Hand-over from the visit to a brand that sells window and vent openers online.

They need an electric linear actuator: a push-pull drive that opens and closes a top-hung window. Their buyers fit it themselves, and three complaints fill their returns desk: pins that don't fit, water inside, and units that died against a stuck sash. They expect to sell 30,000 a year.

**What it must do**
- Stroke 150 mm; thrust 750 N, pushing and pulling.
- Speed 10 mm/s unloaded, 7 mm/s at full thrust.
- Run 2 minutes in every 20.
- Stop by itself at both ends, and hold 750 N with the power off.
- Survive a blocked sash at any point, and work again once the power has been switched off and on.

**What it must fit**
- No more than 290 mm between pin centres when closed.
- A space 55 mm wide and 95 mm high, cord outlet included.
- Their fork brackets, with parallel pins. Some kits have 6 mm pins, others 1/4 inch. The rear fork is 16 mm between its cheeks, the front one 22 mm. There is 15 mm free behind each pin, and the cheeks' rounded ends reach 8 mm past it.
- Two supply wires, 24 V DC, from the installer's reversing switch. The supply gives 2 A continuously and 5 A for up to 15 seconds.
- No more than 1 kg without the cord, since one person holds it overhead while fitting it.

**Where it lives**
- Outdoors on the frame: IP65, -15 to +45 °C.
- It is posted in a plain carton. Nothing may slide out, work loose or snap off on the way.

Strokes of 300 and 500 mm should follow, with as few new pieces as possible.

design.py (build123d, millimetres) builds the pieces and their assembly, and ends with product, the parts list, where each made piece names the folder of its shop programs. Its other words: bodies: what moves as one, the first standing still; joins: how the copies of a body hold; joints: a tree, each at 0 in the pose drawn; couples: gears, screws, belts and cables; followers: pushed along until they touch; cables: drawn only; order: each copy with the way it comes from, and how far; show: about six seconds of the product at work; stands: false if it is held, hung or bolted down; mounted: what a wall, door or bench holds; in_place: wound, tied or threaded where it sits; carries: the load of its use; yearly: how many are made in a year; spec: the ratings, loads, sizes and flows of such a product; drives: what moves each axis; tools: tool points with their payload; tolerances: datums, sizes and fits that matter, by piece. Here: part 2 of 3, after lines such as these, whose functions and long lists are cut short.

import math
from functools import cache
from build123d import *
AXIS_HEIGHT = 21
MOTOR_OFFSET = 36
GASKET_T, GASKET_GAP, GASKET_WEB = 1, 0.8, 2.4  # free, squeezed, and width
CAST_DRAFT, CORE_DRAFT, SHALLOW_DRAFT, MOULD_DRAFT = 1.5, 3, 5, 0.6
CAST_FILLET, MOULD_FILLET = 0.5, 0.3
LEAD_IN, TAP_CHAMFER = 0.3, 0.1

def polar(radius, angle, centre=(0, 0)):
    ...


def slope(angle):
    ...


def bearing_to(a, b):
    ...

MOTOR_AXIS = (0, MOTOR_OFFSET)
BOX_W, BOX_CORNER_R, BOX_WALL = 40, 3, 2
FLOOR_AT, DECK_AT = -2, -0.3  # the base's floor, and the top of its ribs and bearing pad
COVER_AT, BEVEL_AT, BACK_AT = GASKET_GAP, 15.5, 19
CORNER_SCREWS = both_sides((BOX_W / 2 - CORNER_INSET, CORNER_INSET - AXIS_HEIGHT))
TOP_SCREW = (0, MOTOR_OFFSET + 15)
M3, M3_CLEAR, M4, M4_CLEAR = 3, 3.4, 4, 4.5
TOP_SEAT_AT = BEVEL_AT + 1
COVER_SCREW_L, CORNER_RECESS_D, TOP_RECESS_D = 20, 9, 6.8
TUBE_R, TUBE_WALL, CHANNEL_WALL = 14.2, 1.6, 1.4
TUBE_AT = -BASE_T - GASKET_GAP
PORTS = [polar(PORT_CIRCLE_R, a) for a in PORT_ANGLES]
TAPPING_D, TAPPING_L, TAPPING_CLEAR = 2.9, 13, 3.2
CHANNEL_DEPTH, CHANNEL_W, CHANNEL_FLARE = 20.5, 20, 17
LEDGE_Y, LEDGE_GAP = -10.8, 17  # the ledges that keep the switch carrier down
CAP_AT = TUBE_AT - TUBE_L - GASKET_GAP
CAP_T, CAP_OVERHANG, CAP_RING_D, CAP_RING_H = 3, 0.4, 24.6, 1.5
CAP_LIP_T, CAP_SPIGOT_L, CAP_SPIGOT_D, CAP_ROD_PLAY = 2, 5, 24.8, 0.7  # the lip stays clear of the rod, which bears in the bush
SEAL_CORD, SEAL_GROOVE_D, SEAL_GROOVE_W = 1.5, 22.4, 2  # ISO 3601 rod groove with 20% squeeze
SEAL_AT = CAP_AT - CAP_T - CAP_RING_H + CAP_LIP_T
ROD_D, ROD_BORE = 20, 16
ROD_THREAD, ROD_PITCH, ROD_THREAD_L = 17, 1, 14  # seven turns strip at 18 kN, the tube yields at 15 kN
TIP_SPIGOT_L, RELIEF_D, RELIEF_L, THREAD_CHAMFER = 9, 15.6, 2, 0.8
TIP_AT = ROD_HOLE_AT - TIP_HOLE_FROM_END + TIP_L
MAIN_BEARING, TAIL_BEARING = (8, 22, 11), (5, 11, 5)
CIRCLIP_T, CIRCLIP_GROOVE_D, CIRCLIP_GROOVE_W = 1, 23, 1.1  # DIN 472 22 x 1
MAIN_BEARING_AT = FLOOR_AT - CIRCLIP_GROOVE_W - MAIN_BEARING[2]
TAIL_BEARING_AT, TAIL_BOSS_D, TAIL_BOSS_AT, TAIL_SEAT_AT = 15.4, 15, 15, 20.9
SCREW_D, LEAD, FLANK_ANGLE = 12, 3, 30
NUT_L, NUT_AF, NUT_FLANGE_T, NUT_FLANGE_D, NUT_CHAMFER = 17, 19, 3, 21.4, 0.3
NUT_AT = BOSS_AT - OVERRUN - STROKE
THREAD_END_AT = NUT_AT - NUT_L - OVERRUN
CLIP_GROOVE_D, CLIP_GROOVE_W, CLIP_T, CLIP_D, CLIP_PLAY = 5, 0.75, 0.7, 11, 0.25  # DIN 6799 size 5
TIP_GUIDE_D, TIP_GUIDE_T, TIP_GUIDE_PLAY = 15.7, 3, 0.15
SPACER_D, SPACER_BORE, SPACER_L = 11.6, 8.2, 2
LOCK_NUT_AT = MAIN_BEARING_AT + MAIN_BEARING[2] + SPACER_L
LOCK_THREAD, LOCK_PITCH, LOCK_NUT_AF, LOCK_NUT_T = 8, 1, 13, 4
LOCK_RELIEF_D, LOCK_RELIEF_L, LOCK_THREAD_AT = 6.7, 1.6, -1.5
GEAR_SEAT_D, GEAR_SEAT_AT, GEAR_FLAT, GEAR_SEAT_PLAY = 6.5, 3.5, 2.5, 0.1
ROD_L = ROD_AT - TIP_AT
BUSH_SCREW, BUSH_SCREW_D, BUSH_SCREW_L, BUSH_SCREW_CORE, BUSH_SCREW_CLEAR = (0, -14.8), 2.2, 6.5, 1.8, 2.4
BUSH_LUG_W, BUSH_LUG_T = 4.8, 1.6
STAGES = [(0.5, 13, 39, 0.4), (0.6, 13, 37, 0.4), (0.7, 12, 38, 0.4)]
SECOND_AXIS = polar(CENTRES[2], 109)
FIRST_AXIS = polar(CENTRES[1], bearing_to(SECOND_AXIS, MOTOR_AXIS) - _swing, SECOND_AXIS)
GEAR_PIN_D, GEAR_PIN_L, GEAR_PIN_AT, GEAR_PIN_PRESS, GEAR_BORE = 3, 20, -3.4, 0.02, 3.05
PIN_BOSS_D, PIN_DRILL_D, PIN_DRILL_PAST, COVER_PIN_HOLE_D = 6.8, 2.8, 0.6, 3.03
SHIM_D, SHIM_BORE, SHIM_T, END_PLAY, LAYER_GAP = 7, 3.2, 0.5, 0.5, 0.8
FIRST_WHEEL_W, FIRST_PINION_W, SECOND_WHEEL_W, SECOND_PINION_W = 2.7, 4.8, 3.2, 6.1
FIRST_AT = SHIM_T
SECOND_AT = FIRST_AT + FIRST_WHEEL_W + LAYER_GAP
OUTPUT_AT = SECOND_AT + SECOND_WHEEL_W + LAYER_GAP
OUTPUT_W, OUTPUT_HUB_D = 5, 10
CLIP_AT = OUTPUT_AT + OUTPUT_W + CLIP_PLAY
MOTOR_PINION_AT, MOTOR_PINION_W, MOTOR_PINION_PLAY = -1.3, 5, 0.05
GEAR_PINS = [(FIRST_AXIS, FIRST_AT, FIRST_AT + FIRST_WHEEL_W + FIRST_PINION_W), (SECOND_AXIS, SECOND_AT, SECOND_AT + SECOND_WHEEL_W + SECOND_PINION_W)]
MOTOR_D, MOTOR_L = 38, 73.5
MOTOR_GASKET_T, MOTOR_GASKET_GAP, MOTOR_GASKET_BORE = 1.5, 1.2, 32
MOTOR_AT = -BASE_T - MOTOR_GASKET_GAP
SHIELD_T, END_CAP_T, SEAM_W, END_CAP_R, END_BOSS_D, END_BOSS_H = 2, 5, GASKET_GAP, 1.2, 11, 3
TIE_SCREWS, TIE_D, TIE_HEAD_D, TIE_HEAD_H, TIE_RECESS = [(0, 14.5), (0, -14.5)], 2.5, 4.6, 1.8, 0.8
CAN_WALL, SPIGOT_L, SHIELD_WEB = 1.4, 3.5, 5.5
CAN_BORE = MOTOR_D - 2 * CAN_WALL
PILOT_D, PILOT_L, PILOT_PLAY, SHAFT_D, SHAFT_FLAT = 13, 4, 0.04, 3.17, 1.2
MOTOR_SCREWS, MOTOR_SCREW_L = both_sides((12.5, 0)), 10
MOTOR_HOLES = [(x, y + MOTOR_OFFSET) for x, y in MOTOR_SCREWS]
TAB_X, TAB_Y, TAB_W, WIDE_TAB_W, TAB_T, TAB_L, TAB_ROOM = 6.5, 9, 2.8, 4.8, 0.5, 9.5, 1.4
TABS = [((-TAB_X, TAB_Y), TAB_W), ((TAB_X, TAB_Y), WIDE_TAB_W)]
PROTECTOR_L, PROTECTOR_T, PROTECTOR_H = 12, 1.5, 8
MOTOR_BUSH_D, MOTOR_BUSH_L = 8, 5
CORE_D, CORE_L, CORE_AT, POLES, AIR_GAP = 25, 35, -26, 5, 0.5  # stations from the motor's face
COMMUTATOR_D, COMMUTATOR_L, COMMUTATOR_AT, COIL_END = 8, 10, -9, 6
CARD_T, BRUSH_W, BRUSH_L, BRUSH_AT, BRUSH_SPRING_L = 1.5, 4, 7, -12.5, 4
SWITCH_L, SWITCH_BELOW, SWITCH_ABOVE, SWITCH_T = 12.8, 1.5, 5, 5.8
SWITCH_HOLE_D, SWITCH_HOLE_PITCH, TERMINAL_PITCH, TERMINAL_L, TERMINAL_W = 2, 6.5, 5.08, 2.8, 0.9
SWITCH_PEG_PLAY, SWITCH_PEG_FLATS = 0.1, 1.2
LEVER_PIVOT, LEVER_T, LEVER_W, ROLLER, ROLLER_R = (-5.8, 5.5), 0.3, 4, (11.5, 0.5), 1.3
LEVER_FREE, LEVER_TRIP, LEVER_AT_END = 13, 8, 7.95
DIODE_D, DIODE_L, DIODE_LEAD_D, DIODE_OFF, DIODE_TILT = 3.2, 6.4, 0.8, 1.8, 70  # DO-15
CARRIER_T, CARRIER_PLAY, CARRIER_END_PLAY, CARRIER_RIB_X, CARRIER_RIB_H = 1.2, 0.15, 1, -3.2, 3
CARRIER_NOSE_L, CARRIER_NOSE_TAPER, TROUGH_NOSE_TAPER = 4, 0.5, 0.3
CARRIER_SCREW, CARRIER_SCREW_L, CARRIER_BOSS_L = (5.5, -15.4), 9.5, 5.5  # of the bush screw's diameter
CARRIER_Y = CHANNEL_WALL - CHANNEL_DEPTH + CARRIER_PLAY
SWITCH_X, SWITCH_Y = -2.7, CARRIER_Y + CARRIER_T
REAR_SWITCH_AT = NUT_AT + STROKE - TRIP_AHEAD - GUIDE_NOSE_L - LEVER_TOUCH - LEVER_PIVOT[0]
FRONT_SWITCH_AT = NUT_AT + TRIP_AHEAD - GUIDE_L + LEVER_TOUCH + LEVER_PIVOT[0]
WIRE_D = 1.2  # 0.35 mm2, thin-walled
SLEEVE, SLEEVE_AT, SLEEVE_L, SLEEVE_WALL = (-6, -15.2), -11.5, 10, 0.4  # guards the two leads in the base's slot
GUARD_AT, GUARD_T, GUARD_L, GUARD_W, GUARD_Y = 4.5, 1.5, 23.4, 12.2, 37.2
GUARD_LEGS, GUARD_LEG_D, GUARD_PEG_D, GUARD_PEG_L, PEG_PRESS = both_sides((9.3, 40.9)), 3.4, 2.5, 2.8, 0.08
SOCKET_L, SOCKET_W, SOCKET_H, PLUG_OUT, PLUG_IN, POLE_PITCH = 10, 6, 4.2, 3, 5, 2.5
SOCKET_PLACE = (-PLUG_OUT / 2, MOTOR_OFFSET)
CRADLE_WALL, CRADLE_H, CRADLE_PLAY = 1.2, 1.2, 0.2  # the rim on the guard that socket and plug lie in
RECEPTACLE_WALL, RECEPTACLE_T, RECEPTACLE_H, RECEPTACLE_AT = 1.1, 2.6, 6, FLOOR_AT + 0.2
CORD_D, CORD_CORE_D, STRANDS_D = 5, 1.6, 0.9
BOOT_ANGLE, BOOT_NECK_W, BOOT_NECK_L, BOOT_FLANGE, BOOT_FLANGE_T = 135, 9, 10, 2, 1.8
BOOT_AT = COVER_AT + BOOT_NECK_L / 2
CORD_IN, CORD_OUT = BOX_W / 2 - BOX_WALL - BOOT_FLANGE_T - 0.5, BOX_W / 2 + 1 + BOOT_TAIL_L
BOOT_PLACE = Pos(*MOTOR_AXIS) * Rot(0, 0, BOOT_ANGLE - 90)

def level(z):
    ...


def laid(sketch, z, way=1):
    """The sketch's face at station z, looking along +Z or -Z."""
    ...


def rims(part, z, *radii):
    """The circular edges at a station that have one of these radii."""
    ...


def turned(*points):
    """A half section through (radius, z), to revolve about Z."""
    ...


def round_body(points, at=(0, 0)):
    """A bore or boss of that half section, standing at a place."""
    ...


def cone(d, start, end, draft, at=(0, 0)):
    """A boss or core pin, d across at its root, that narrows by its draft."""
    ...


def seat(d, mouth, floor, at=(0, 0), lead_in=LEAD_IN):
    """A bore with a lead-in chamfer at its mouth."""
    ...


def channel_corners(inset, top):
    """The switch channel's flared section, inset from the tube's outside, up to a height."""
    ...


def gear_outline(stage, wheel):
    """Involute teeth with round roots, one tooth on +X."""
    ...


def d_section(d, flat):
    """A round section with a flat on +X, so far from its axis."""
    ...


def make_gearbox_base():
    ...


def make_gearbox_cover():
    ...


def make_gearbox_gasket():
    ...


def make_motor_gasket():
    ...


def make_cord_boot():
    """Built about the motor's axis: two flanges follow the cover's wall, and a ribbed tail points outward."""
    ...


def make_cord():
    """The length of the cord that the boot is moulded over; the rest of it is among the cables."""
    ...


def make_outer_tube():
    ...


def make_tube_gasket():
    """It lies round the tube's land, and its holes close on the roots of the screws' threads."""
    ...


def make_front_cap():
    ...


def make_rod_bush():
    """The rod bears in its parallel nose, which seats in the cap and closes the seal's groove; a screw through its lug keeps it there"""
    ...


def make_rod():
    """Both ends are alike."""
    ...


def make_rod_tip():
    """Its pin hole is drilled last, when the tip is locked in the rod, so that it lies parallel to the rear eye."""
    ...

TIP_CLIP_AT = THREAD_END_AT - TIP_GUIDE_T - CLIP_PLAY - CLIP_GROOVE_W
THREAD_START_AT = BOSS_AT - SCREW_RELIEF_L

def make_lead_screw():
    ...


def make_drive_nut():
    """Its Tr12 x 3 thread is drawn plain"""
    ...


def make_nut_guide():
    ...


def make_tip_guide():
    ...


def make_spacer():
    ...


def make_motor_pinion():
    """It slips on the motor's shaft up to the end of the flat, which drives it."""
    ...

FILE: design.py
def compound_gear(stage, wheel_w, pinion_w):
    with BuildPart() as gear:
        extrude(laid(gear_outline(stage, True), 0), wheel_w)
        extrude(laid(gear_outline(stage + 1, False), wheel_w), pinion_w)
        Hole(GEAR_BORE / 2)
    return gear.part


def make_first_gear():
    return compound_gear(0, FIRST_WHEEL_W, FIRST_PINION_W)


def make_second_gear():
    return compound_gear(1, SECOND_WHEEL_W, SECOND_PINION_W)


def d_bore():
    return d_section(GEAR_SEAT_D, GEAR_FLAT + GEAR_SEAT_PLAY)


def output_hub(end=GEAR_SEAT_AT - OUTPUT_AT):
    r = OUTPUT_HUB_D / 2
    with BuildPart() as hub:
        revolve(turned((0, 1), (r + 1, 1), (r + 1, 0), (r, 0), (r, end), (0, end)))
        fillet(hub.edges().filter_by(GeomType.CIRCLE).group_by(Axis.Z)[1].sort_by(SortBy.RADIUS)[0], 0.6)
    return hub.part


def make_output_gear():
    with BuildPart() as gear:
        extrude(laid(gear_outline(2, True), 0), OUTPUT_W)
        add(output_hub())
        extrude(d_bore(), 2 * OUTPUT_W, both=True, mode=Mode.SUBTRACT)
    return gear.part


# ---------------------------------------------------------------- Switch carrier and wire guard
CARRIER_FROM, CARRIER_TO = CAP_AT + GASKET_GAP + CARRIER_END_PLAY, TUBE_AT - 0.3  # only its boss touches the base
CARRIER_TOP = LEDGE_Y - 0.2


def carrier_section(inset, taper=0):
    with BuildSketch() as section:
        Polygon(*channel_corners(CHANNEL_WALL + CARRIER_PLAY + inset + taper, CARRIER_TOP), align=None)
        fillet(section.vertices().group_by(Axis.Y)[0], CARRIER_T + 0.4 - inset)
    return section.sketch


def carrier_bar(inset, taper):
    """The channel's section, inset, from end to end of the carrier; the ends lean in for draft."""
    lean, shoulder = (CARRIER_TOP - CARRIER_Y) * slope(CORE_DRAFT), CARRIER_FROM + CARRIER_NOSE_L
    with BuildPart() as bar:
        loft([laid(carrier_section(inset, taper), CARRIER_FROM), laid(carrier_section(inset), shoulder)], ruled=True)
        extrude(laid(carrier_section(inset), shoulder), CARRIER_TO - shoulder)
        with BuildSketch(Plane.ZY):
            Polygon((CARRIER_FROM + lean, CARRIER_Y), (CARRIER_TO - lean, CARRIER_Y), (CARRIER_TO, CARRIER_TOP), (CARRIER_FROM, CARRIER_TOP), align=None)
        extrude(amount=CHANNEL_W, both=True, mode=Mode.INTERSECT)
    return bar.part


def carrier_trough():
    return carrier_bar(CARRIER_T, TROUGH_NOSE_TAPER)


def carrier_boss():
    """The screw that goes into it draws the carrier back against the base, which fixes both limits."""
    (x, y), r = CARRIER_SCREW, BUSH_LUG_W / 2
    foot = r + (y - SWITCH_Y) * slope(CORE_DRAFT)
    with BuildPart() as boss:
        with BuildSketch(level(TUBE_AT)) as section:
            Polygon((x - foot, SWITCH_Y), (x + CHANNEL_W, SWITCH_Y), (x + CHANNEL_W, y + r - 0.3), (x - r + 0.1, y + r - 0.3), align=None)
            fillet(section.vertices().group_by(Axis.Y)[-1].sort_by(Axis.X)[0], r - 0.5)
            add(carrier_section(CARRIER_T), mode=Mode.INTERSECT)
        extrude(amount=-CARRIER_BOSS_L)
        front = Plane((x, SWITCH_Y, TUBE_AT - CARRIER_BOSS_L), z_dir=(0, -slope(CORE_DRAFT), 1))
        split(bisect_by=front, keep=Keep.TOP)
    return boss.part


def carrier_screw_hole():
    return seat(BUSH_SCREW_CORE, TUBE_AT, TUBE_AT - CARRIER_BOSS_L, CARRIER_SCREW)


def make_switch_carrier():
    floor = Plane((0, SWITCH_Y, 0), x_dir=(0, 0, 1), z_dir=(0, 1, 0))
    r, h = (SWITCH_HOLE_D - SWITCH_PEG_PLAY) / 2, SWITCH_T - 1
    peg = round_body([(0, 0), (r, 0), (r, h - LEAD_IN), (r - LEAD_IN, h), (0, h)])
    flatted_peg = peg & Box(SWITCH_PEG_FLATS, SWITCH_T, 2 * SWITCH_T)
    with BuildPart() as carrier:
        add(carrier_bar(0, CARRIER_NOSE_TAPER))
        add(carrier_trough(), mode=Mode.SUBTRACT)
        # A rib walls the two long leads off from the cam
        with BuildSketch(floor):
            with Locations(((REAR_SWITCH_AT + FRONT_SWITCH_AT) / 2, CARRIER_RIB_X)):
                SlotOverall(REAR_SWITCH_AT - FRONT_SWITCH_AT - SWITCH_L - 4, CARRIER_T)
        extrude(amount=CARRIER_RIB_H, taper=1)
        trough_floor = carrier.faces().filter_by(Plane.XZ).filter_by_position(Axis.Y, SWITCH_Y - 0.01, SWITCH_Y + 0.01)[0]
        fillet(trough_floor.inner_wires()[0].edges(), MOULD_FILLET)
        # Of each switch's two pegs, one has flats, which take up the error in their pitch
        for station in (REAR_SWITCH_AT, FRONT_SWITCH_AT):
            add(floor * Pos(station - SWITCH_HOLE_PITCH / 2, SWITCH_X) * peg)
            add(floor * Pos(station + SWITCH_HOLE_PITCH / 2, SWITCH_X) * flatted_peg)
        add(carrier_boss())
        add(carrier_screw_hole(), mode=Mode.SUBTRACT)
    return carrier.part


def make_wire_guard():
    """A table over the motor pinion, which keeps the leads off the gears and holds their socket."""
    top, peg_r, peg_end = GUARD_AT + GUARD_T, (GUARD_PEG_D + PEG_PRESS) / 2, FLOOR_AT - GUARD_PEG_L
    leg_root = GUARD_LEG_D / 2 + (GUARD_AT - FLOOR_AT) * slope(1)
    peg = [(peg_r, FLOOR_AT), (peg_r, peg_end + LEAD_IN), (peg_r - LEAD_IN, peg_end), (0, peg_end)]
    cradle = (SOCKET_L + PLUG_OUT + 2 * CRADLE_PLAY, SOCKET_W + 2 * CRADLE_PLAY)
    with BuildPart() as guard:
        with BuildSketch(level(GUARD_AT)):
            with Locations((0, GUARD_Y)):
                RectangleRounded(GUARD_L, GUARD_W, 2)
        extrude(amount=GUARD_T, taper=1)
        for place in GUARD_LEGS:
            add(round_body([(0, GUARD_AT), (leg_root, GUARD_AT), (GUARD_LEG_D / 2, FLOOR_AT), *peg], place))
        fillet(rims(guard.part, GUARD_AT, leg_root), MOULD_FILLET)
        with BuildSketch(level(top)):
            with Locations(MOTOR_AXIS):
                RectangleRounded(*(size + 2 * CRADLE_WALL for size in cradle), CRADLE_WALL + MOULD_FILLET)
                RectangleRounded(*cradle, MOULD_FILLET, mode=Mode.SUBTRACT)
        extrude(amount=CRADLE_H, taper=CORE_DRAFT)
    return guard.part


# ---------------------------------------------------------------- The motor, a bought unit; stations from its face
CAN_FROM, CAN_TO = -SHIELD_T - SEAM_W, END_CAP_T + SEAM_W - MOTOR_L
END_BUSH_AT = -MOTOR_L - END_BOSS_H + 2


def make_motor_can():
    with BuildPart() as can:
        with BuildSketch(level(CAN_TO)):
            Circle(MOTOR_D / 2)
            Circle(CAN_BORE / 2, mode=Mode.SUBTRACT)
        extrude(amount=CAN_FROM - CAN_TO)
        chamfer(can.edges().filter_by(GeomType.CIRCLE).sort_by(SortBy.RADIUS)[-2:], 0.2)
    return can.part


def make_motor_seal():
    with BuildPart() as ring:
        with BuildSketch():
            Circle(MOTOR_D / 2 - 0.2)
            Circle(CAN_BORE / 2, mode=Mode.SUBTRACT)
        extrude(amount=GASKET_T)
    return ring.part


def tab_sections(grow=0):
    with BuildSketch() as sections:
        for place, width in TABS:
            with Locations(place):
                Rectangle(width + grow, TAB_T + grow)
    return sections.sketch


def make_motor_shield():
    pilot = (PILOT_D - PILOT_PLAY) / 2
    with BuildPart() as shield:
        revolve(turned((SHAFT_D / 2 + 0.5, PILOT_L), (pilot - 0.5, PILOT_L), (pilot, PILOT_L - 0.5), (pilot, 0), (MOTOR_D / 2, 0), (MOTOR_D / 2, -SHIELD_T), (CAN_BORE / 2, -SHIELD_T), (CAN_BORE / 2, -SHIELD_WEB),
                       (MOTOR_BUSH_D / 2, -SHIELD_WEB), (MOTOR_BUSH_D / 2, PILOT_L - 1), (SHAFT_D / 2 + 0.5, PILOT_L - 1)))
        with Locations(*MOTOR_SCREWS):
            Hole(M3 / 2)
        with Locations(*TIE_SCREWS):
            Hole(TIE_D / 2)
        extrude(tab_sections(1.6), -SHIELD_WEB, mode=Mode.SUBTRACT)
    return shield.part


def make_motor_end_cap():
    end, inner = -MOTOR_L, CAN_TO + SPIGOT_L
    with BuildPart() as cap:
        revolve(turned((0, end - END_BOSS_H), (END_BOSS_D / 2, end - END_BOSS_H), (END_BOSS_D / 2, end), (MOTOR_D / 2, end), (MOTOR_D / 2, end + END_CAP_T), (CAN_BORE / 2, end + END_CAP_T), (CAN_BORE / 2, inner),
                       (CAN_BORE / 2 - 1.2, inner), (CAN_BORE / 2 - 1.2, end + 2.5), (END_BOSS_D / 2, end + 2.5), (END_BOSS_D / 2, END_BUSH_AT + MOTOR_BUSH_L), (MOTOR_BUSH_D / 2, END_BUSH_AT + MOTOR_BUSH_L),
                       (MOTOR_BUSH_D / 2, END_BUSH_AT), (0, END_BUSH_AT)))
        fillet(cap.edges().filter_by(GeomType.CIRCLE).group_by(SortBy.RADIUS)[-1].sort_by(Axis.Z)[0], END_CAP_R)
        fillet(cap.edges().filter_by(GeomType.CIRCLE).group_by(Axis.Z)[0], 0.8)
        for place in TIE_SCREWS:
            add([cone(TIE_D, end, inner, 0, place), cone(TIE_HEAD_D + 0.5, end, end + TIE_RECESS, 0, place)], mode=Mode.SUBTRACT)
    return cap.part


def make_motor_magnet():
    """One of two ferrite arcs"""
    with BuildPart() as magnet:
        revolve(turned((CORE_D / 2 + AIR_GAP, CORE_AT + 3), (CAN_BORE / 2, CORE_AT + 3), (CAN_BORE / 2, CORE_AT - CORE_L - 3), (CORE_D / 2 + AIR_GAP, CORE_AT - CORE_L - 3)).rotate(Axis.Z, -65), revolution_arc=130)
    return magnet.part


def make_motor_bush():
    """Oil-filled bronze"""
    with BuildPart() as bush:
        Cylinder(MOTOR_BUSH_D / 2, MOTOR_BUSH_L, align=(Align.CENTER, Align.CENTER, Align.MIN))
        Hole(SHAFT_D / 2 + 0.02)
    return bush.part


def make_motor_shaft():
    """With the pinion's flat, and the two thrust collars that set its end play"""
    front, rear, r = MOTOR_PINION_AT + MOTOR_PINION_W - MOTOR_AT, END_BUSH_AT + 0.5, SHAFT_D / 2
    with BuildPart() as shaft:
        revolve(turned((0, rear), (r, rear), (r, front - LEAD_IN), (r - LEAD_IN, front), (0, front)))
        with Locations((SHAFT_FLAT, 0, front)):
            Box(SHAFT_D, SHAFT_D, MOTOR_PINION_W, align=(Align.MIN, Align.CENTER, Align.MAX), mode=Mode.SUBTRACT)
        add(cone(2 * SHAFT_D, PILOT_L - 1 - MOTOR_BUSH_L - 0.1, COMMUTATOR_AT, 0))
        add(cone(2 * SHAFT_D, END_BUSH_AT + MOTOR_BUSH_L + 0.1, CORE_AT - CORE_L - COIL_END, 0))
    return shaft.part


def rotor_slots():
    """The winding's room between the poles"""
    with BuildSketch() as slots:
        Circle(CORE_D / 2 - 1.5)
        Circle(SHAFT_D + 1, mode=Mode.SUBTRACT)
        with PolarLocations(CORE_D / 4, POLES):
            Rectangle(CORE_D / 2, 3, mode=Mode.SUBTRACT)
    return slots.sketch.moved(Location((0, 0, CORE_AT)))


def make_motor_core():
    """The stack of laminations"""
    with BuildPart() as core:
        with BuildSketch(level(CORE_AT)):
            Circle(CORE_D / 2)
            Circle(SHAFT_D / 2, mode=Mode.SUBTRACT)
            with PolarLocations(CORE_D / 2, POLES, start_angle=180 / POLES):
                Rectangle(4, 1.8, mode=Mode.SUBTRACT)
        extrude(amount=-CORE_L)
        extrude(rotor_slots(), CORE_L, dir=(0, 0, -1), mode=Mode.SUBTRACT)
    return core.part


def make_motor_winding():
    """The copper in the slots, and its two end turns"""
    r = CORE_D / 2 - 1.5
    with BuildPart() as winding:
        extrude(rotor_slots(), CORE_L, dir=(0, 0, -1))
        for face, way in ((CORE_AT, 1), (CORE_AT - CORE_L, -1)):
            revolve(turned((SHAFT_D / 2, face), (r, face), (r - 0.5, face + way * COIL_END / 2), (r - 4, face + way * COIL_END), (SHAFT_D / 2, face + way * COIL_END)))
    return winding.part


def make_motor_commutator():
    """One bar for each pole, with the hooks that take the coil ends"""
    hooks = COMMUTATOR_AT - COMMUTATOR_L
    with BuildPart() as commutator:
        with BuildSketch(level(COMMUTATOR_AT)):
            Circle(COMMUTATOR_D / 2)
            Circle(SHAFT_D / 2, mode=Mode.SUBTRACT)
            with PolarLocations(COMMUTATOR_D / 2, POLES, start_angle=180 / POLES):
                Rectangle(1.6, 0.4, mode=Mode.SUBTRACT)
        extrude(amount=-COMMUTATOR_L)
        with BuildSketch(level(hooks + 1)):
            with PolarLocations(COMMUTATOR_D / 2 + 0.5, POLES):
                Rectangle(3, 1.2)
        extrude(amount=CORE_AT + COIL_END - hooks - 1)
    return commutator.part


def make_brush_card():
    """The insulating card with two brush cages and the sleeves of the tabs"""
    cage_from, cage_to, card = COMMUTATOR_D / 2 + 1.5, COMMUTATOR_D / 2 + BRUSH_L + BRUSH_SPRING_L, -SHIELD_WEB - CARD_T
    with BuildPart() as holder:
        with BuildSketch(level(-SHIELD_WEB)):
            Circle(CAN_BORE / 2 - 0.2)
            Circle(cage_from, mode=Mode.SUBTRACT)
            with Locations(*TIE_SCREWS):
                Circle(TIE_D / 2 + 0.2, mode=Mode.SUBTRACT)
        extrude(amount=-CARD_T)
        with BuildSketch(level(card)):
            with PolarLocations((cage_from + cage_to + 1) / 2, 2):
                Rectangle(cage_to + 1 - cage_from, BRUSH_W + 2)
        extrude(amount=BRUSH_AT - BRUSH_W / 2 - 1 - card)
        with Locations((0, 0, BRUSH_AT)):
            Box(2 * cage_to, BRUSH_W, BRUSH_W, mode=Mode.SUBTRACT)
        extrude(tab_sections(1.6), -SHIELD_WEB)
        extrude(tab_sections(), card, mode=Mode.SUBTRACT)
    return holder.part


def make_brush():
    """Carbon"""
    with BuildPart() as brush:
        Box(COMMUTATOR_D / 2 + BRUSH_L, BRUSH_W, BRUSH_W, align=(Align.MIN, Align.CENTER, Align.CENTER))
        Cylinder(COMMUTATOR_D / 2 + 0.02, BRUSH_W, mode=Mode.SUBTRACT)
    return brush.part


def make_brush_spring():
    with BuildPart() as spring:
        Cylinder(BRUSH_W / 2 - 0.3, BRUSH_SPRING_L, align=(Align.CENTER, Align.CENTER, Align.MIN))
        Hole(BRUSH_W / 2 - 0.6)
    return spring.part


def make_motor_tab(width):
    with BuildPart() as tab:
        with BuildSketch(level(TAB_L)):
            Rectangle(width, TAB_T)
        extrude(amount=BRUSH_AT - TAB_L)
    return tab.part


def make_motor_capacitor():
    """100 nF across the two tabs"""
    with BuildPart() as capacitor:
        Cylinder(2.2, 2.4, rotation=(90, 0, 0))
        with Locations((TAB_W / 2 - TAB_X, 0)):
            Cylinder(0.25, 2 * TAB_X - (TAB_W + WIDE_TAB_W) / 2, rotation=(0, 90, 0), align=(Align.CENTER, Align.CENTER, Align.MIN))
    return capacitor.part


def make_motor_protector():
    """A resettable PTC plate on the brush card, in series with one brush"""
    with BuildPart() as protector:
        Box(PROTECTOR_L, PROTECTOR_T, PROTECTOR_H, align=(Align.CENTER, Align.CENTER, Align.MAX))
    return protector.part


# ---------------------------------------------------------------- Other bought parts
def pan_screw(d, length, head_d, head_h, point=0):
    with BuildPart() as screw:
        tip = [(0.3, -length), (d / 2, point - length)] if point else [(0.38 * d, -length), (d / 2, 0.12 * d - length)]
        with BuildSketch(Plane.XZ):
            with BuildLine():
                Polyline((0.29 * head_d, head_h), (0, head_h), (0, -length), *tip, (d / 2, 0), (head_d / 2, 0), (head_d / 2, 0.45 * head_h))
                TangentArc((head_d / 2, 0.45 * head_h), (0.29 * head_d, head_h), tangent=(-0.3, 1))
            make_face()
        revolve(axis=Axis.Z)
        for plane in (Plane.XZ, Plane.YZ):
            with BuildSketch(plane):
                Polygon((-0.1 * head_d, 0.3 * head_h), (0.1 * head_d, 0.3 * head_h), (0.28 * head_d, head_h), (-0.28 * head_d, head_h), align=None)
            extrude(amount=0.06 * head_d, both=True, mode=Mode.SUBTRACT)
    return screw.part


def bearing_ring(size, outer):
    """Without balls, cage and seals"""
    bore, outside, width = size
    inside_d, outside_d = (bore + 0.37 * (outside - bore), outside) if outer else (bore, bore + 0.32 * (outside - bore))
    with BuildPart() as ring:
        with BuildSketch():
            Circle(outside_d / 2)
            Circle(inside_d / 2, mode=Mode.SUBTRACT)
        extrude(amount=width)
        if outer:
            chamfer(ring.edges().filter_by(GeomType.CIRCLE).sort_by(SortBy.RADIUS)[-2:], 0.3)
    return ring.part


def make_circlip():
    with BuildPart() as clip:
        with BuildSketch():
            Circle(CIRCLIP_GROOVE_D / 2)
            with Locations((0, -0.5)):
                Circle(CIRCLIP_GROOVE_D / 2 - 2, mode=Mode.SUBTRACT)
            lugs = [polar(CIRCLIP_GROOVE_D / 2 - 2.3, a) for a in (-68, -112)]
            with Locations(*lugs):
                Circle(1.9)
                Circle(1, mode=Mode.SUBTRACT)
            with Locations((0, -CIRCLIP_GROOVE_D / 2)):
                Rectangle(4, 10, mode=Mode.SUBTRACT)
        extrude(amount=CIRCLIP_T)
    return clip.part


def make_e_clip():
    with BuildPart() as clip:
        with BuildSketch():
            Circle(CLIP_D / 2)
            Circle(CLIP_GROOVE_D / 2, mode=Mode.SUBTRACT)
            Rectangle(CLIP_D, 0.82 * CLIP_GROOVE_D, align=(Align.MIN, Align.CENTER), mode=Mode.SUBTRACT)
        extrude(amount=CLIP_T)
    return clip.part


def make_lock_nut():
    with BuildPart() as nut:
        with BuildSketch():
            RegularPolygon(LOCK_NUT_AF / 2, 6, major_radius=False)
        extrude(amount=LOCK_NUT_T)
        flat, corner = LOCK_NUT_AF / 2, 0.58 * LOCK_NUT_AF
        revolve(turned((LOCK_THREAD / 2, 0), (flat, 0), (corner, 0.8), (corner, LOCK_NUT_T - 0.8), (flat, LOCK_NUT_T), (LOCK_THREAD / 2, LOCK_NUT_T)), mode=Mode.INTERSECT)
    return nut.part


def make_gear_pin():
    with BuildPart() as pin:
        Cylinder(GEAR_PIN_D / 2, GEAR_PIN_L, align=(Align.CENTER, Align.CENTER, Align.MIN))
        chamfer(pin.edges().filter_by(GeomType.CIRCLE), 0.3)
    return pin.part


def make_shim():
    with BuildPart() as shim:
        Cylinder(SHIM_D / 2, SHIM_T, align=(Align.CENTER, Align.CENTER, Align.MIN))
        Hole(SHIM_BORE / 2)
    return shim.part


def make_rod_seal():
    with BuildPart() as ring:
        Torus((ROD_D + SEAL_CORD) / 2, SEAL_CORD / 2)
    return ring.part


def make_limit_switch():
    """X along the case from the lever's hinge, Y toward the lever; terminals COM, NO, NC."""
    with BuildPart() as switch:
        with BuildSketch():
            with Locations((0, -SWITCH_BELOW)):
                Rectangle(SWITCH_L, SWITCH_BELOW + SWITCH_ABOVE, align=(Align.CENTER, Align.MIN))
            with Locations(LEVER_PIVOT):
                Circle(0.6)
            with GridLocations(SWITCH_HOLE_PITCH, 0, 2, 1):
                Circle(SWITCH_HOLE_D / 2, mode=Mode.SUBTRACT)
        extrude(amount=SWITCH_T / 2, both=True)
        with Locations(LEVER_PIVOT):
            Box(1.6, 1.3, LEVER_W + 0.1, mode=Mode.SUBTRACT)
            Cylinder(0.25, SWITCH_T)
        with Locations((0, SWITCH_ABOVE)):
            Box(2.4, 4, 3.2, mode=Mode.SUBTRACT)
        with Locations((0, -SWITCH_BELOW - TERMINAL_L / 2)):
            with GridLocations(TERMINAL_PITCH, 0, 3, 1):
                Box(TERMINAL_W, TERMINAL_L, TERMINAL_W)
    return switch.part


def make_switch_lever():
    """About its hinge, with its rolled tip and the button that it presses."""
    with BuildPart() as lever:
        with BuildSketch():
            with Locations(ROLLER):
                Circle(ROLLER_R)
                Circle(ROLLER_R - LEVER_T, mode=Mode.SUBTRACT)
            with Locations((ROLLER[0], -LEVER_T / 2)):
                Rectangle(2 * ROLLER_R, ROLLER_R, align=(Align.CENTER, Align.MAX), mode=Mode.SUBTRACT)
            Rectangle(ROLLER[0] - ROLLER_R + LEVER_T, LEVER_T, align=(Align.MIN, Align.CENTER))
            Circle(0.5)
            Circle(0.28, mode=Mode.SUBTRACT)
        extrude(amount=LEVER_W / 2, both=True)
        with Locations((-LEVER_PIVOT[0] - 0.2, -1)):
            Box(1.4, 2, 2.9)
    return lever.part


def make_diode():
    """Its leads are bent toward +Y, onto the outer terminals of its switch."""
    with BuildPart() as diode:
        with BuildLine():
            FilletPolyline((-TERMINAL_PITCH, DIODE_OFF), (-TERMINAL_PITCH, 0), (TERMINAL_PITCH, 0), (TERMINAL_PITCH, DIODE_OFF), radius=1)
        with BuildSketch(Plane.XZ.offset(-DIODE_OFF)):
            with Locations((-TERMINAL_PITCH, 0)):
                Circle(DIODE_LEAD_D / 2)
        sweep()
        Cylinder(DIODE_D / 2, DIODE_L, rotation=(0, 90, 0))
    return diode.part


def plug_nose(play):
    """The keyed section of the two-pole plug."""
    with BuildSketch(Plane.YZ.offset(SOCKET_L / 2)) as nose:
        Rectangle(SOCKET_W - 1.4 + play, SOCKET_H - 2 + play)
        with Locations((0, 1)):
            Rectangle(1 + play, 1.4 + play)
    return nose.sketch


def make_loom_socket():
    with BuildPart() as socket:
        Box(SOCKET_L, SOCKET_W, SOCKET_H)
        extrude(plug_nose(0.06), -PLUG_IN, mode=Mode.SUBTRACT)
    return socket.part


def make_cord_plug():
    with BuildPart() as plug:
        with Locations(((SOCKET_L + PLUG_OUT) / 2, 0)):
            Box(PLUG_OUT, SOCKET_W - 0.4, SOCKET_H - 0.6)
        extrude(plug_nose(0), -PLUG_IN)
    return plug.part


def make_loom_sleeve():
    """Shrunk onto two leads that lie one over the other."""
    with BuildPart() as sleeve:
        with BuildSketch():
            SlotCenterToCenter(WIRE_D, WIRE_D + 2 * SLEEVE_WALL, rotation=90)
            SlotCenterToCenter(WIRE_D, WIRE_D, rotation=90, mode=Mode.SUBTRACT)
        extrude(amount=SLEEVE_L)
    return sleeve.part


def make_receptacle(width):
    """An insulated flag receptacle; its lead leaves toward -X."""
    with BuildPart() as receptacle:
        Box(width + 2 * RECEPTACLE_WALL, RECEPTACLE_T, RECEPTACLE_H, align=(Align.CENTER, Align.CENTER, Align.MIN))
        chamfer(receptacle.edges().filter_by(Axis.Z), 0.5)
        Box(width, TAB_T - 0.04, MOTOR_AT + TAB_L - RECEPTACLE_AT, align=(Align.CENTER, Align.CENTER, Align.MIN), mode=Mode.SUBTRACT)
    return receptacle.part


# ---------------------------------------------------------------- Assembly
FRAME = Plane.YZ.location
FRAME.position = (0, 0, AXIS_HEIGHT)


def at(station=0, place=(0, 0), spin=0, flip=False):
    """A place on the actuator: along the rod, across it, and turned about it."""
    return FRAME * Location((*place, station)) * Rotation(0, 0, spin) * Rotation(180 * flip, 0, 0)


def point(x, y, station):
    return [station, x, y + AXIS_HEIGHT]


def meshed(spin, centre, teeth, mate_centre, mate_teeth):
    """The angle at which a gear's mate has a gap for its tooth."""
    line = bearing_to(centre, mate_centre)
    return line + 180 + 180 / mate_teeth - (spin - line) * teeth / mate_teeth


SECOND_SPIN = meshed(0, (0, 0), STAGES[2][2], SECOND_AXIS, STAGES[2][1])
FIRST_SPIN = meshed(SECOND_SPIN, SECOND_AXIS, STAGES[1][2], FIRST_AXIS, STAGES[1][1])
MOTOR_SPIN = meshed(FIRST_SPIN, FIRST_AXIS, STAGES[0][2], MOTOR_AXIS, STAGES[0][1])
MOTOR = at(MOTOR_AT, MOTOR_AXIS)
SWITCH_MID = SWITCH_Y + SWITCH_T / 2
REAR_SWITCH, FRONT_SWITCH = (FRAME * Plane((SWITCH_X, SWITCH_MID, s), x_dir=(0, 0, way), z_dir=(0, way, 0)).location for s, way in ((REAR_SWITCH_AT, 1), (FRONT_SWITCH_AT, -1)))
REAR_DIODE, FRONT_DIODE = (place * Pos(0, -SWITCH_BELOW - TERMINAL_L, up * TERMINAL_W / 2) * Rot(-up * DIODE_TILT, 0, 0) * Pos(0, -DIODE_OFF) for place, up in ((REAR_SWITCH, 1), (FRONT_SWITCH, -1)))
SOCKET_AT = GUARD_AT + GUARD_T + SOCKET_H / 2
SOCKET = at(SOCKET_AT, SOCKET_PLACE)
SQUEEZE = (GASKET_T - GASKET_GAP) / 2

if __name__ == "__main__":
    tapping_screw, tube_gasket = pan_screw(TAPPING_D, TAPPING_L, 5.5, 2.4, 2.3), make_tube_gasket()
    corner_screw, motor_screw = pan_screw(M4, COVER_SCREW_L, 8, 3.1), pan_screw(M3, MOTOR_SCREW_L, 5.6, 2.4)
    tie_screw = pan_screw(TIE_D, MOTOR_L - TIE_RECESS - 1, TIE_HEAD_D, TIE_HEAD_H)
    gear_pin, shim, e_clip = make_gear_pin(), make_shim(), make_e_clip()
    switch, lever, diode = make_limit_switch(), make_switch_lever(), make_diode()
    motor_seal, magnet, motor_bush, brush, brush_spring = make_motor_seal(), make_motor_magnet(), make_motor_bush(), make_brush(), make_brush_spring()
    assembly = Compound(children=[
        at() * make_gearbox_base(),  # Gearbox base-1
        at() * make_gearbox_cover(),  # Gearbox cover-1
        at(-SQUEEZE) * make_gearbox_gasket(),  # Gearbox gasket-1
        *[at(BEVEL_AT, place) * corner_screw for place in CORNER_SCREWS],  # Corner screw
        at(TOP_SEAT_AT, TOP_SCREW) * pan_screw(M3, COVER_SCREW_L, 5.6, 2.4),  # Top screw-1
        at() * BOOT_PLACE * make_cord_boot(),  # Cord boot-1
        at() * BOOT_PLACE * make_cord(),  # Cord-1
        at(TUBE_AT) * make_outer_tube(),  # Outer tube-1
        at(TUBE_AT - SQUEEZE) * tube_gasket,  # Tube gasket-1
        *[at(FLOOR_AT, place) * tapping_screw for place in PORTS],  # Tube screw
        at(CAP_AT - SQUEEZE) * tube_gasket,  # Cap gasket-1
        at(CAP_AT) * make_front_cap(),  # Front cap-1
        *[at(CAP_AT - CAP_T, place, flip=True) * tapping_screw for place in PORTS],  # Cap screw
        at(SEAL_AT + SEAL_GROOVE_W / 2) * make_rod_seal(),  # Rod seal-1
        at(CAP_AT + CAP_SPIGOT_L) * make_rod_bush(),  # Rod bush-1
        at(CAP_AT + CAP_SPIGOT_L + BUSH_LUG_T, BUSH_SCREW) * pan_screw(BUSH_SCREW_D, BUSH_SCREW_L, 4.2, 1.8, 1.8),  # Bush screw-1

        at(TIP_AT) * make_rod(),  # Rod-1
        at(TIP_AT) * make_rod_tip(),  # Rod tip-1
        at(NUT_AT) * make_drive_nut(),  # Drive nut-1
        at(NUT_AT) * make_nut_guide(),  # Nut guide-1
        at() * make_lead_screw(),  # Lead screw-1
        at(THREAD_END_AT - TIP_GUIDE_T) * make_tip_guide(),  # Tip guide-1
        *[at(station) * e_clip for station in (TIP_CLIP_AT + 0.025, CLIP_AT + 0.025)],  # E-clip
        at(MAIN_BEARING_AT) * bearing_ring(MAIN_BEARING, True),  # Main bearing outer ring-1
        at(MAIN_BEARING_AT) * bearing_ring(MAIN_BEARING, False),  # Main bearing inner ring-1
        at(FLOOR_AT - CIRCLIP_T) * make_circlip(),  # Circlip-1
        at(LOCK_NUT_AT - SPACER_L) * make_spacer(),  # Spacer-1
        at(LOCK_NUT_AT) * make_lock_nut(),  # Lock nut-1
        at(TAIL_BEARING_AT) * bearing_ring(TAIL_BEARING, True),  # Tail bearing outer ring-1
        at(TAIL_BEARING_AT) * bearing_ring(TAIL_BEARING, False),  # Tail bearing inner ring-1
        at(OUTPUT_AT) * make_output_gear(),  # Output gear-1
        at(SECOND_AT, SECOND_AXIS, SECOND_SPIN) * make_second_gear(),  # Second gear-1
        at(FIRST_AT, FIRST_AXIS, FIRST_SPIN) * make_first_gear(),  # First gear-1
        at(MOTOR_PINION_AT, MOTOR_AXIS, MOTOR_SPIN) * make_motor_pinion(),  # Motor pinion-1
        *[at(GEAR_PIN_AT, axis) * gear_pin for axis, _, _ in GEAR_PINS],  # Gear pin
        *[at(station, axis) * shim for axis, gear_from, gear_to in GEAR_PINS for station in (gear_from - SHIM_T, gear_to + END_PLAY)],  # Shim
        at(MOTOR_AT - (MOTOR_GASKET_T - MOTOR_GASKET_GAP) / 2, MOTOR_AXIS) * make_motor_gasket(),  # Motor gasket-1
        *[at(FLOOR_AT, place) * motor_screw for place in MOTOR_HOLES],  # Motor screw
        MOTOR * make_motor_can(),  # Motor can-1
        MOTOR * make_motor_shield(),  # Motor shield-1
        MOTOR * make_motor_end_cap(),  # Motor end cap-1
        *[MOTOR * Pos(0, 0, z - SQUEEZE) * motor_seal for z in (CAN_FROM, CAN_TO - SEAM_W)],  # Motor seal
        *[MOTOR * Pos(x, y, TIE_RECESS - MOTOR_L) * Rot(180, 0, 0) * tie_screw for x, y in TIE_SCREWS],  # Motor tie screw
        *[MOTOR * Rot(0, 0, a) * magnet for a in (0, 180)],  # Motor magnet
        *[MOTOR * Pos(0, 0, z) * motor_bush for z in (PILOT_L - 1 - MOTOR_BUSH_L, END_BUSH_AT)],  # Motor bush
        MOTOR * make_brush_card(),  # Motor brush card-1
        *[MOTOR * Pos(0, 0, BRUSH_AT) * Rot(0, 0, a) * brush for a in (0, 180)],  # Motor brush
        *[MOTOR * Rot(0, 0, a) * Pos(COMMUTATOR_D / 2 + BRUSH_L, 0, BRUSH_AT) * Rot(0, 90, 0) * brush_spring for a in (0, 180)],  # Motor brush spring
        MOTOR * Pos(-TAB_X, TAB_Y) * make_motor_tab(TAB_W),  # Motor tab-1
        MOTOR * Pos(TAB_X, TAB_Y) * make_motor_tab(WIDE_TAB_W),  # Motor wide tab-1
        MOTOR * Pos(0, TAB_Y, BRUSH_AT + 2) * make_motor_capacitor(),  # Motor capacitor-1
        MOTOR * Pos(0, -TAB_Y, -SHIELD_WEB - CARD_T) * make_motor_protector(),  # Motor protector-1
        MOTOR * Rot(0, 0, MOTOR_SPIN) * make_motor_shaft(),  # Motor shaft-1
        MOTOR * make_motor_core(),  # Motor rotor-1
        MOTOR * make_motor_winding(),  # Motor winding-1
        MOTOR * make_motor_commutator(),  # Motor commutator-1
        at() * make_switch_carrier(),  # Switch carrier-1
        at(FLOOR_AT, CARRIER_SCREW) * pan_screw(BUSH_SCREW_D, CARRIER_SCREW_L, 4.2, 1.8, 1.8),  # Carrier screw-1
        *[place * switch for place in (REAR_SWITCH, FRONT_SWITCH)],  # Limit switch
        *[place * Pos(*LEVER_PIVOT) * Rot(0, 0, a) * lever for place, a in ((REAR_SWITCH, LEVER_FREE), (FRONT_SWITCH, LEVER_AT_END))],  # Switch lever
        *[place * diode for place in (REAR_DIODE, FRONT_DIODE)],  # Diode
        at(SLEEVE_AT, SLEEVE) * make_loom_sleeve(),  # Loom sleeve-1
        at() * make_wire_guard(),  # Wire guard-1
        SOCKET * make_loom_socket(),  # Loom socket-1
        SOCKET * make_cord_plug(),  # Cord plug-1
        at(RECEPTACLE_AT, (-TAB_X, MOTOR_OFFSET + TAB_Y)) * make_receptacle(TAB_W),  # Receptacle-1
        at(RECEPTACLE_AT, (TAB_X, MOTOR_OFFSET + TAB_Y)) * make_receptacle(WIDE_TAB_W),  # Wide receptacle-1
    ])


# ---------------------------------------------------------------- Leads, as (across, up, station)
TERMINAL_X, RETURN_X = SWITCH_X - SWITCH_BELOW - 2.2, SWITCH_X - SWITCH_BELOW - 0.8
OVER, UNDER = SWITCH_MID + 2.35, SWITCH_Y + 0.75
ON_TOP, BENEATH = (SWITCH_MID + way * (TERMINAL_W + WIRE_D) / 2 for way in (1, -1))
REAR_COM, REAR_NO, REAR_NC = (REAR_SWITCH_AT + k * TERMINAL_PITCH for k in (-1, 0, 1))
FRONT_COM, FRONT_NC = FRONT_SWITCH_AT + TERMINAL_PITCH, FRONT_SWITCH_AT - TERMINAL_PITCH
SOCKET_X, PLUG_X = -(SOCKET_L + PLUG_OUT) / 2, (SOCKET_L + PLUG_OUT) / 2
RED_POLE, BLACK_POLE = MOTOR_OFFSET - POLE_PITCH / 2, MOTOR_OFFSET + POLE_PITCH / 2
UPPER_IN_SLEEVE, LOWER_IN_SLEEVE = ([(SLEEVE[0], SLEEVE[1] + way * WIRE_D / 2, SLEEVE_AT + k * SLEEVE_L / 4) for k in range(5)] for way in (1, -1))
NARROW_END, WIDE_END = ((x - width / 2 - RECEPTACLE_WALL, y + MOTOR_OFFSET, RECEPTACLE_AT + RECEPTACLE_H / 2) for (x, y), width in TABS)


def on_boot(radius, side=0):
    return (*polar(side, BOOT_ANGLE + 90, polar(radius, BOOT_ANGLE, MOTOR_AXIS)), BOOT_AT)


SUPPLY_LEAD = [
    (-5.4, ON_TOP, REAR_COM), (-5.3, OVER, REAR_NO), (-5.3, OVER, REAR_NC), (-5.8, -14.2, -16), *UPPER_IN_SLEEVE, (-7, -13.2, 0.9),
    (-9.4, -10.2, 1.4), (-11.4, -6, 1.2), (-12.2, 0, 0.6), (-11.9, 6, 0.6), (-11.4, 11.5, 1.2), (-11.2, 16.5, -0.4), (-11.2, 21, -1.3), (-11.3, 26, -0.8),
    (-12.2, 29.5, 1.8), (-13.6, 32, 5), (-12.6, 34.3, 7.7), (-9.5, RED_POLE, SOCKET_AT), (SOCKET_X, RED_POLE, SOCKET_AT),
]
LINK_LEAD = [
    (TERMINAL_X, BENEATH, REAR_NC), (TERMINAL_X, UNDER, REAR_NO), (TERMINAL_X, UNDER, REAR_COM - 5), (TERMINAL_X, UNDER, FRONT_COM + 15),
    (TERMINAL_X, UNDER, FRONT_COM + 6), (TERMINAL_X, BENEATH, FRONT_COM),
]
RETURN_LEAD = [
    (RETURN_X, BENEATH, FRONT_NC), *((RETURN_X, UNDER, station) for station in (FRONT_SWITCH_AT, FRONT_COM + 5, REAR_COM - 5, REAR_NO, REAR_NC)),
    (-5.7, -16.1, -16), *LOWER_IN_SLEEVE, (-7.5, -14.6, 0.8), (-10.5, -10.9, 1.3), (-12.7, -6.3, 1.3), (-13.5, 0, 0.8), (-13.2, 6, 0.8),
    (-12.7, 11.5, 1.1), (-12.5, 16.5, -0.4), (-12.5, 21, -1.3), (-12.6, 27, -1), (-13.2, 32, 0.8), (-14, 37, 1.3), (-13.6, 41.8, 1.2), (-11.8, 44.6, 1.2), NARROW_END,
]
MOTOR_LEAD = [
    (SOCKET_X, BLACK_POLE, SOCKET_AT), (-9.6, BLACK_POLE, SOCKET_AT), (-12, 38.8, 7.6), (-11.6, 41.2, 6.9), (-8, 41.9, 6.7), (-4, 42.5, 6.9), (-1.7, 44.4, 6),
    (-0.7, 45.1, 3.2), (0.8, 45, 1.4), WIDE_END,
]
RED_CORE = [
    on_boot(CORD_IN, -CORD_CORE_D / 2), (-7.6, 45.2, 7.6), (-3, 44, 10.6), (3, 43.9, 12.3), (10, 43.6, 12.6), (13.6, 42, 12),
    (15, 38.8, 10.4), (13.4, 35.7, 8.8), (10, RED_POLE, SOCKET_AT), (PLUG_X, RED_POLE, SOCKET_AT),
]
BLACK_CORE = [
    on_boot(CORD_IN, CORD_CORE_D / 2), (-8.9, 43.9, 7.7), (-4, 42.2, 11), (3, 42, 13.2), (8.4, 42.2, 13.8), (11.3, 41.4, 13),
    (12.4, 39.6, 11), (11.2, 37.8, 8.9), (8.8, BLACK_POLE, SOCKET_AT), (PLUG_X, BLACK_POLE, SOCKET_AT),
]

HANK = [
    (1, -32, 98), (-11, -29, 111), (-25, -22, 115), (-48, -7, 109), (-88, -15, 112), (-110, -10, 106), (-112, 7, 95), (-93, 22, 96),
    (-72, 13, 105), (-46, -4, 105), (18, 19, 78), (37, 10, 85), (46, 5, 98), (39, 3, 117), (20, 7, 126), (-11, 2, 123), (-42, 0, 107),
    (-67, 10, 86), (-88, 20, 77), (-127, -13, 100), (-122, -24, 101), (-101, -31, 108), (-45, -8, 100), (-14, -14, 102), (35, 2, 87),
    (48, -1, 102), (41, -3, 121), (24, 1, 127), (-12, -6, 122), (-43, -10, 105), (-85, -23, 120), (-105, -14, 115), (-102, 8, 98),
    (-80, 15, 88), (-55, 12, 93), (-40, 2, 103), (-10, 1, 102),
]
RED_END = [HANK[-1], (0, -3, 103), (6, -5, 104), (11, -7.5, 104.4)]
BLACK_END = [HANK[-1], (1, -2, 102), (9, -5, 106), (15, -7, 109)]
TINNED_ENDS = [[RED_END[-1], (16, -10, 105)], [BLACK_END[-1], (20, -8, 111)]]
TIE_AT, TIE_R = (-44, -4, 105), 9.5
TIE = [(TIE_AT[0] + a / 200 - 1, *polar(TIE_R, 90 + a, TIE_AT[1:])) for a in range(0, 406, 45)]


def cable(d, finish, points):
    return {"d": d, "finish": finish, "through": [["frame", list(p)] for p in points]}


def lead(colour, route, d=WIRE_D):
    return cable(d, f"{colour} plastic", [point(*p) for p in route])


def made(folder, material, finish, **more):
    return {"folder": folder, "material": material, "finish": finish, **more}


def bought(name, material, finish, grams, **more):
    return {"bought": name, "material": material, "finish": finish, "grams": grams, **more}


def thread(male, d, pitch, start, end, place=(0, 0)):
    return {"male": male, "d": d, "pitch": pitch, "from": [*place, start], "to": [*place, end]}


def copies(name, count):
    return [f"{name}-{k + 1}" for k in range(count)]


def hinge(name, place, station=0):
    return {"name": name, "type": "hinge", "on": "frame", "moves": name, "at": point(*place, station), "axis": [1, 0, 0]}


def put(names, way, travel, **more):
    return {"put": names if isinstance(names, list) else [names], "from": way, "travel": travel, **more}


MOTOR_UNIT = "sealed brushed DC motor 38 x 74, 24 V, 5600 rpm idle, 0.06 N m at 3700 rpm, D shaft, with suppression capacitor and PTC protector (holds 1.5 A, trips within 10 s at stall)"
MAIN_BEARING_UNIT = "double-row angular contact ball bearing 30/8-2RS, 8 x 22 x 11"
SWITCH_UNIT = "micro switch with simulated roller lever, changeover, 12.8 x 6.5 x 5.8, 5 A 30 V DC"
PLUG_UNIT = "keyed wire-to-wire connector, 2 poles, 2.5 mm pitch, 6 A"
MOTOR_FIXED = [*(f"Motor {n}-1" for n in ("can", "shield", "end cap", "brush card", "capacitor", "protector", "tab", "wide tab")),
               *(c for n in ("seal", "tie screw", "magnet", "bush", "brush", "brush spring") for c in copies(f"Motor {n}", 2))]
MOTOR_TURNING = ["Motor rotor-1", "Motor shaft-1", "Motor winding-1", "Motor commutator-1"]
REAR, FRONT, UP, DOWN = [1, 0, 0], [-1, 0, 0], [0, 0, 1], [0, 0, -1]
RIM_POINT, JOURNAL_POINT = [(BOX_W - BOX_WALL) / 2, 0], [MAIN_BEARING[0] / 2, 0, MAIN_BEARING_AT + 2]
MAIN_SEAT_POINT, TAIL_SEAT_POINT = [MAIN_BEARING[1] / 2, 0, MAIN_BEARING_AT + 2], [TAIL_BEARING[1] / 2, 0, TAIL_BEARING_AT + 2]
LAND_POINT = [CORNER_SCREWS[0][0] - 3, CORNER_SCREWS[0][1], COVER_AT]
PIN_BOSS_POINTS = [[x + PIN_BOSS_D / 3, y] for (x, y), _, _ in GEAR_PINS]
GROOVE_R = (MAIN_BEARING[1] + CIRCLIP_GROOVE_D) / 4

product = {
    "name": "Electric linear actuator, 24 V, 750 N, 150 mm stroke",
    "yearly": 30000,
    "pieces": {
        "Gearbox base": made("gearbox_base", "aluminium A380", "silver paint"),
        "Gearbox cover": made("gearbox_cover", "aluminium A380", "silver paint"),
        "Gearbox gasket": made("gearbox_gasket", "rubber NBR", "#404244 rubber"),
        "Motor gasket": made("motor_gasket", "silicone", "#d2691e rubber"),
        "Tube gasket": made("tube_gasket", "rubber NBR", "black rubber"),
        "Cap gasket": made("tube_gasket", "rubber NBR", "#cfd1c8 rubber"),
        "Cord boot": made("cord_boot", "TPE", "black rubber"),
        "Outer tube": made("outer_tube", "aluminium 6063-T6", "aluminium"),
        "Front cap": made("front_cap", "PA6-GF30", "#cfd1c8 plastic"),
        "Rod bush": made("rod_bush", "acetal (POM)", "white plastic"),
        "Rod": made("rod", "aluminium 6063-T6", "aluminium", threads=[thread(False, ROD_THREAD, ROD_PITCH, 0, ROD_THREAD_L), thread(False, ROD_THREAD, ROD_PITCH, ROD_L, ROD_L - ROD_THREAD_L)]),
        "Rod tip": made("rod_tip", "aluminium 6061-T6", "aluminium", threads=[thread(True, ROD_THREAD, ROD_PITCH, RELIEF_L, TIP_SPIGOT_L)]),
        "Drive nut": made("drive_nut", "phosphor bronze", "bronze", threads=[thread(True, ROD_THREAD, ROD_PITCH, -NUT_FLANGE_T - RELIEF_L, -NUT_L), thread(False, SCREW_D, LEAD, 0, -NUT_L)]),
        "Nut guide": made("nut_guide", "acetal (POM)", "white plastic"),
        "Lead screw": made("lead_screw", "alloy steel 42CrMo4", "steel", threads=[thread(True, LOCK_THREAD, LOCK_PITCH, LOCK_THREAD_AT, GEAR_SEAT_AT), thread(True, SCREW_D, LEAD, THREAD_END_AT, THREAD_START_AT)]),
        "Tip guide": made("tip_guide", "acetal (POM)", "white plastic"),
        "Spacer": made("spacer", "sintered steel", "steel"),
        "Motor pinion": made("motor_pinion", "case-hardening steel 16MnCr5", "steel"),
        "First gear": made("first_gear", "sintered steel", "steel"),
        "Second gear": made("second_gear", "sintered steel", "steel"),
        "Output gear": made("output_gear", "sintered steel", "steel"),
        "Switch carrier": made("switch_carrier", "PC-ABS V0", "black plastic"),
        "Wire guard": made("wire_guard", "PA6", "white plastic"),
        # The corner, top and motor screws come precoated with thread lock; the cap screws are set with sealant
        "Corner screw": {"bought": f"ISO7045 M{M4}x{COVER_SCREW_L}"},
        "Top screw": {"bought": f"ISO7045 M{M3}x{COVER_SCREW_L}"},
        "Motor screw": {"bought": f"ISO7045 M{M3}x{MOTOR_SCREW_L}"},
        "Tube screw": {"bought": f"TAPPING {TAPPING_D}x{TAPPING_L}"},
        "Cap screw": {"bought": f"TAPPING {TAPPING_D}x{TAPPING_L}"},
        "Bush screw": {"bought": f"TAPPING {BUSH_SCREW_D}x{BUSH_SCREW_L}"},
        "Carrier screw": {"bought": f"TAPPING {BUSH_SCREW_D}x{CARRIER_SCREW_L}"},
        "Lock nut": {"bought": f"ISO4035 M{LOCK_THREAD}x{LOCK_PITCH}"},
        "Gear pin": bought(f"hardened dowel pin, ISO 8734, {GEAR_PIN_D} m6 x {GEAR_PIN_L}", "steel", "steel", 1.1),
        "Shim": {"bought": "ISO7089 M3"},
        "E-clip": {"bought": f"DIN6799 {CLIP_GROOVE_D}"},
        "Circlip": bought("internal circlip DIN 472 22 x 1", "spring steel", "blackened steel", 1, flexible=True),
        "Rod seal": {"bought": f"ORING {ROD_D}x{SEAL_CORD}"},
        "Main bearing outer ring": bought(MAIN_BEARING_UNIT, "bearing steel 100Cr6", "steel", 13),
        "Main bearing inner ring": bought(MAIN_BEARING_UNIT, "bearing steel 100Cr6", "steel", 7),
        "Tail bearing outer ring": {"bought": "BEARING 685"},
        "Tail bearing inner ring": {"bought": "BEARING 685"},
        "Motor can": bought(MOTOR_UNIT, "steel", "zinc steel", 82),
        "Motor shield": bought(MOTOR_UNIT, "aluminium", "aluminium", 15, threads=[thread(False, M3, 0.5, 0, -SHIELD_WEB, place) for place in MOTOR_SCREWS]),
        "Motor end cap": bought(MOTOR_UNIT, "aluminium", "aluminium", 12),
        "Motor seal": bought(MOTOR_UNIT, "rubber NBR", "#404244 rubber", 0.1),
        "Motor tie screw": bought(MOTOR_UNIT, "steel", "zinc steel", 3),
        "Motor magnet": bought(MOTOR_UNIT, "ferrite", "dark grey", 32),
        "Motor bush": bought(MOTOR_UNIT, "sintered bronze", "bronze", 1.5),
        "Motor brush card": bought(MOTOR_UNIT, "PBT-GF30", "white plastic", 3),
        "Motor brush": bought(MOTOR_UNIT, "carbon", "dark grey", 0.3),
        "Motor brush spring": bought(MOTOR_UNIT, "stainless steel 304", "stainless steel", 0.1),
        "Motor tab": bought(MOTOR_UNIT, "brass", "brass", 0.3),
        "Motor wide tab": bought(MOTOR_UNIT, "brass", "brass", 0.4),
        "Motor protector": bought(MOTOR_UNIT, "HDPE", "yellow plastic", 0.3),
        "Motor capacitor": bought(MOTOR_UNIT, "ceramic", "blue plastic", 0.1),
        "Motor shaft": bought(MOTOR_UNIT, "steel", "steel", 6),
        "Motor rotor": bought(MOTOR_UNIT, "electrical steel", "steel", 66),
        "Motor winding": bought(MOTOR_UNIT, "copper", "copper", 42),
        "Motor commutator": bought(MOTOR_UNIT, "copper", "copper", 3),
        "Limit switch": bought(SWITCH_UNIT, "PBT-GF30", "black plastic", 0.6),
        "Switch lever": bought(SWITCH_UNIT, "stainless steel 304", "stainless steel", 0.1),
        "Diode": bought("silicon rectifier diode 3 A 400 V, DO-15", "epoxy", "black plastic", 0.4),
        "Loom socket": bought(PLUG_UNIT, "PA6", "white plastic", 0.4),
        "Cord plug": bought(PLUG_UNIT, "PA6", "white plastic", 0.3),
        "Loom sleeve": bought(f"heat-shrink sleeve 3.2, {SLEEVE_L} long", "PVC", "black plastic", 0.1),
        "Cord": bought("cord 2 x 0.5 mm2, 5 across, TPE sheath", "TPE", "black rubber", 0.6),
        "Receptacle": bought("insulated flag receptacle 2.8 x 0.5, 6 A", "brass", "red plastic", 0.4),
        "Wide receptacle": bought("insulated flag receptacle 4.8 x 0.5, 10 A", "brass", "red plastic", 0.6),
    },
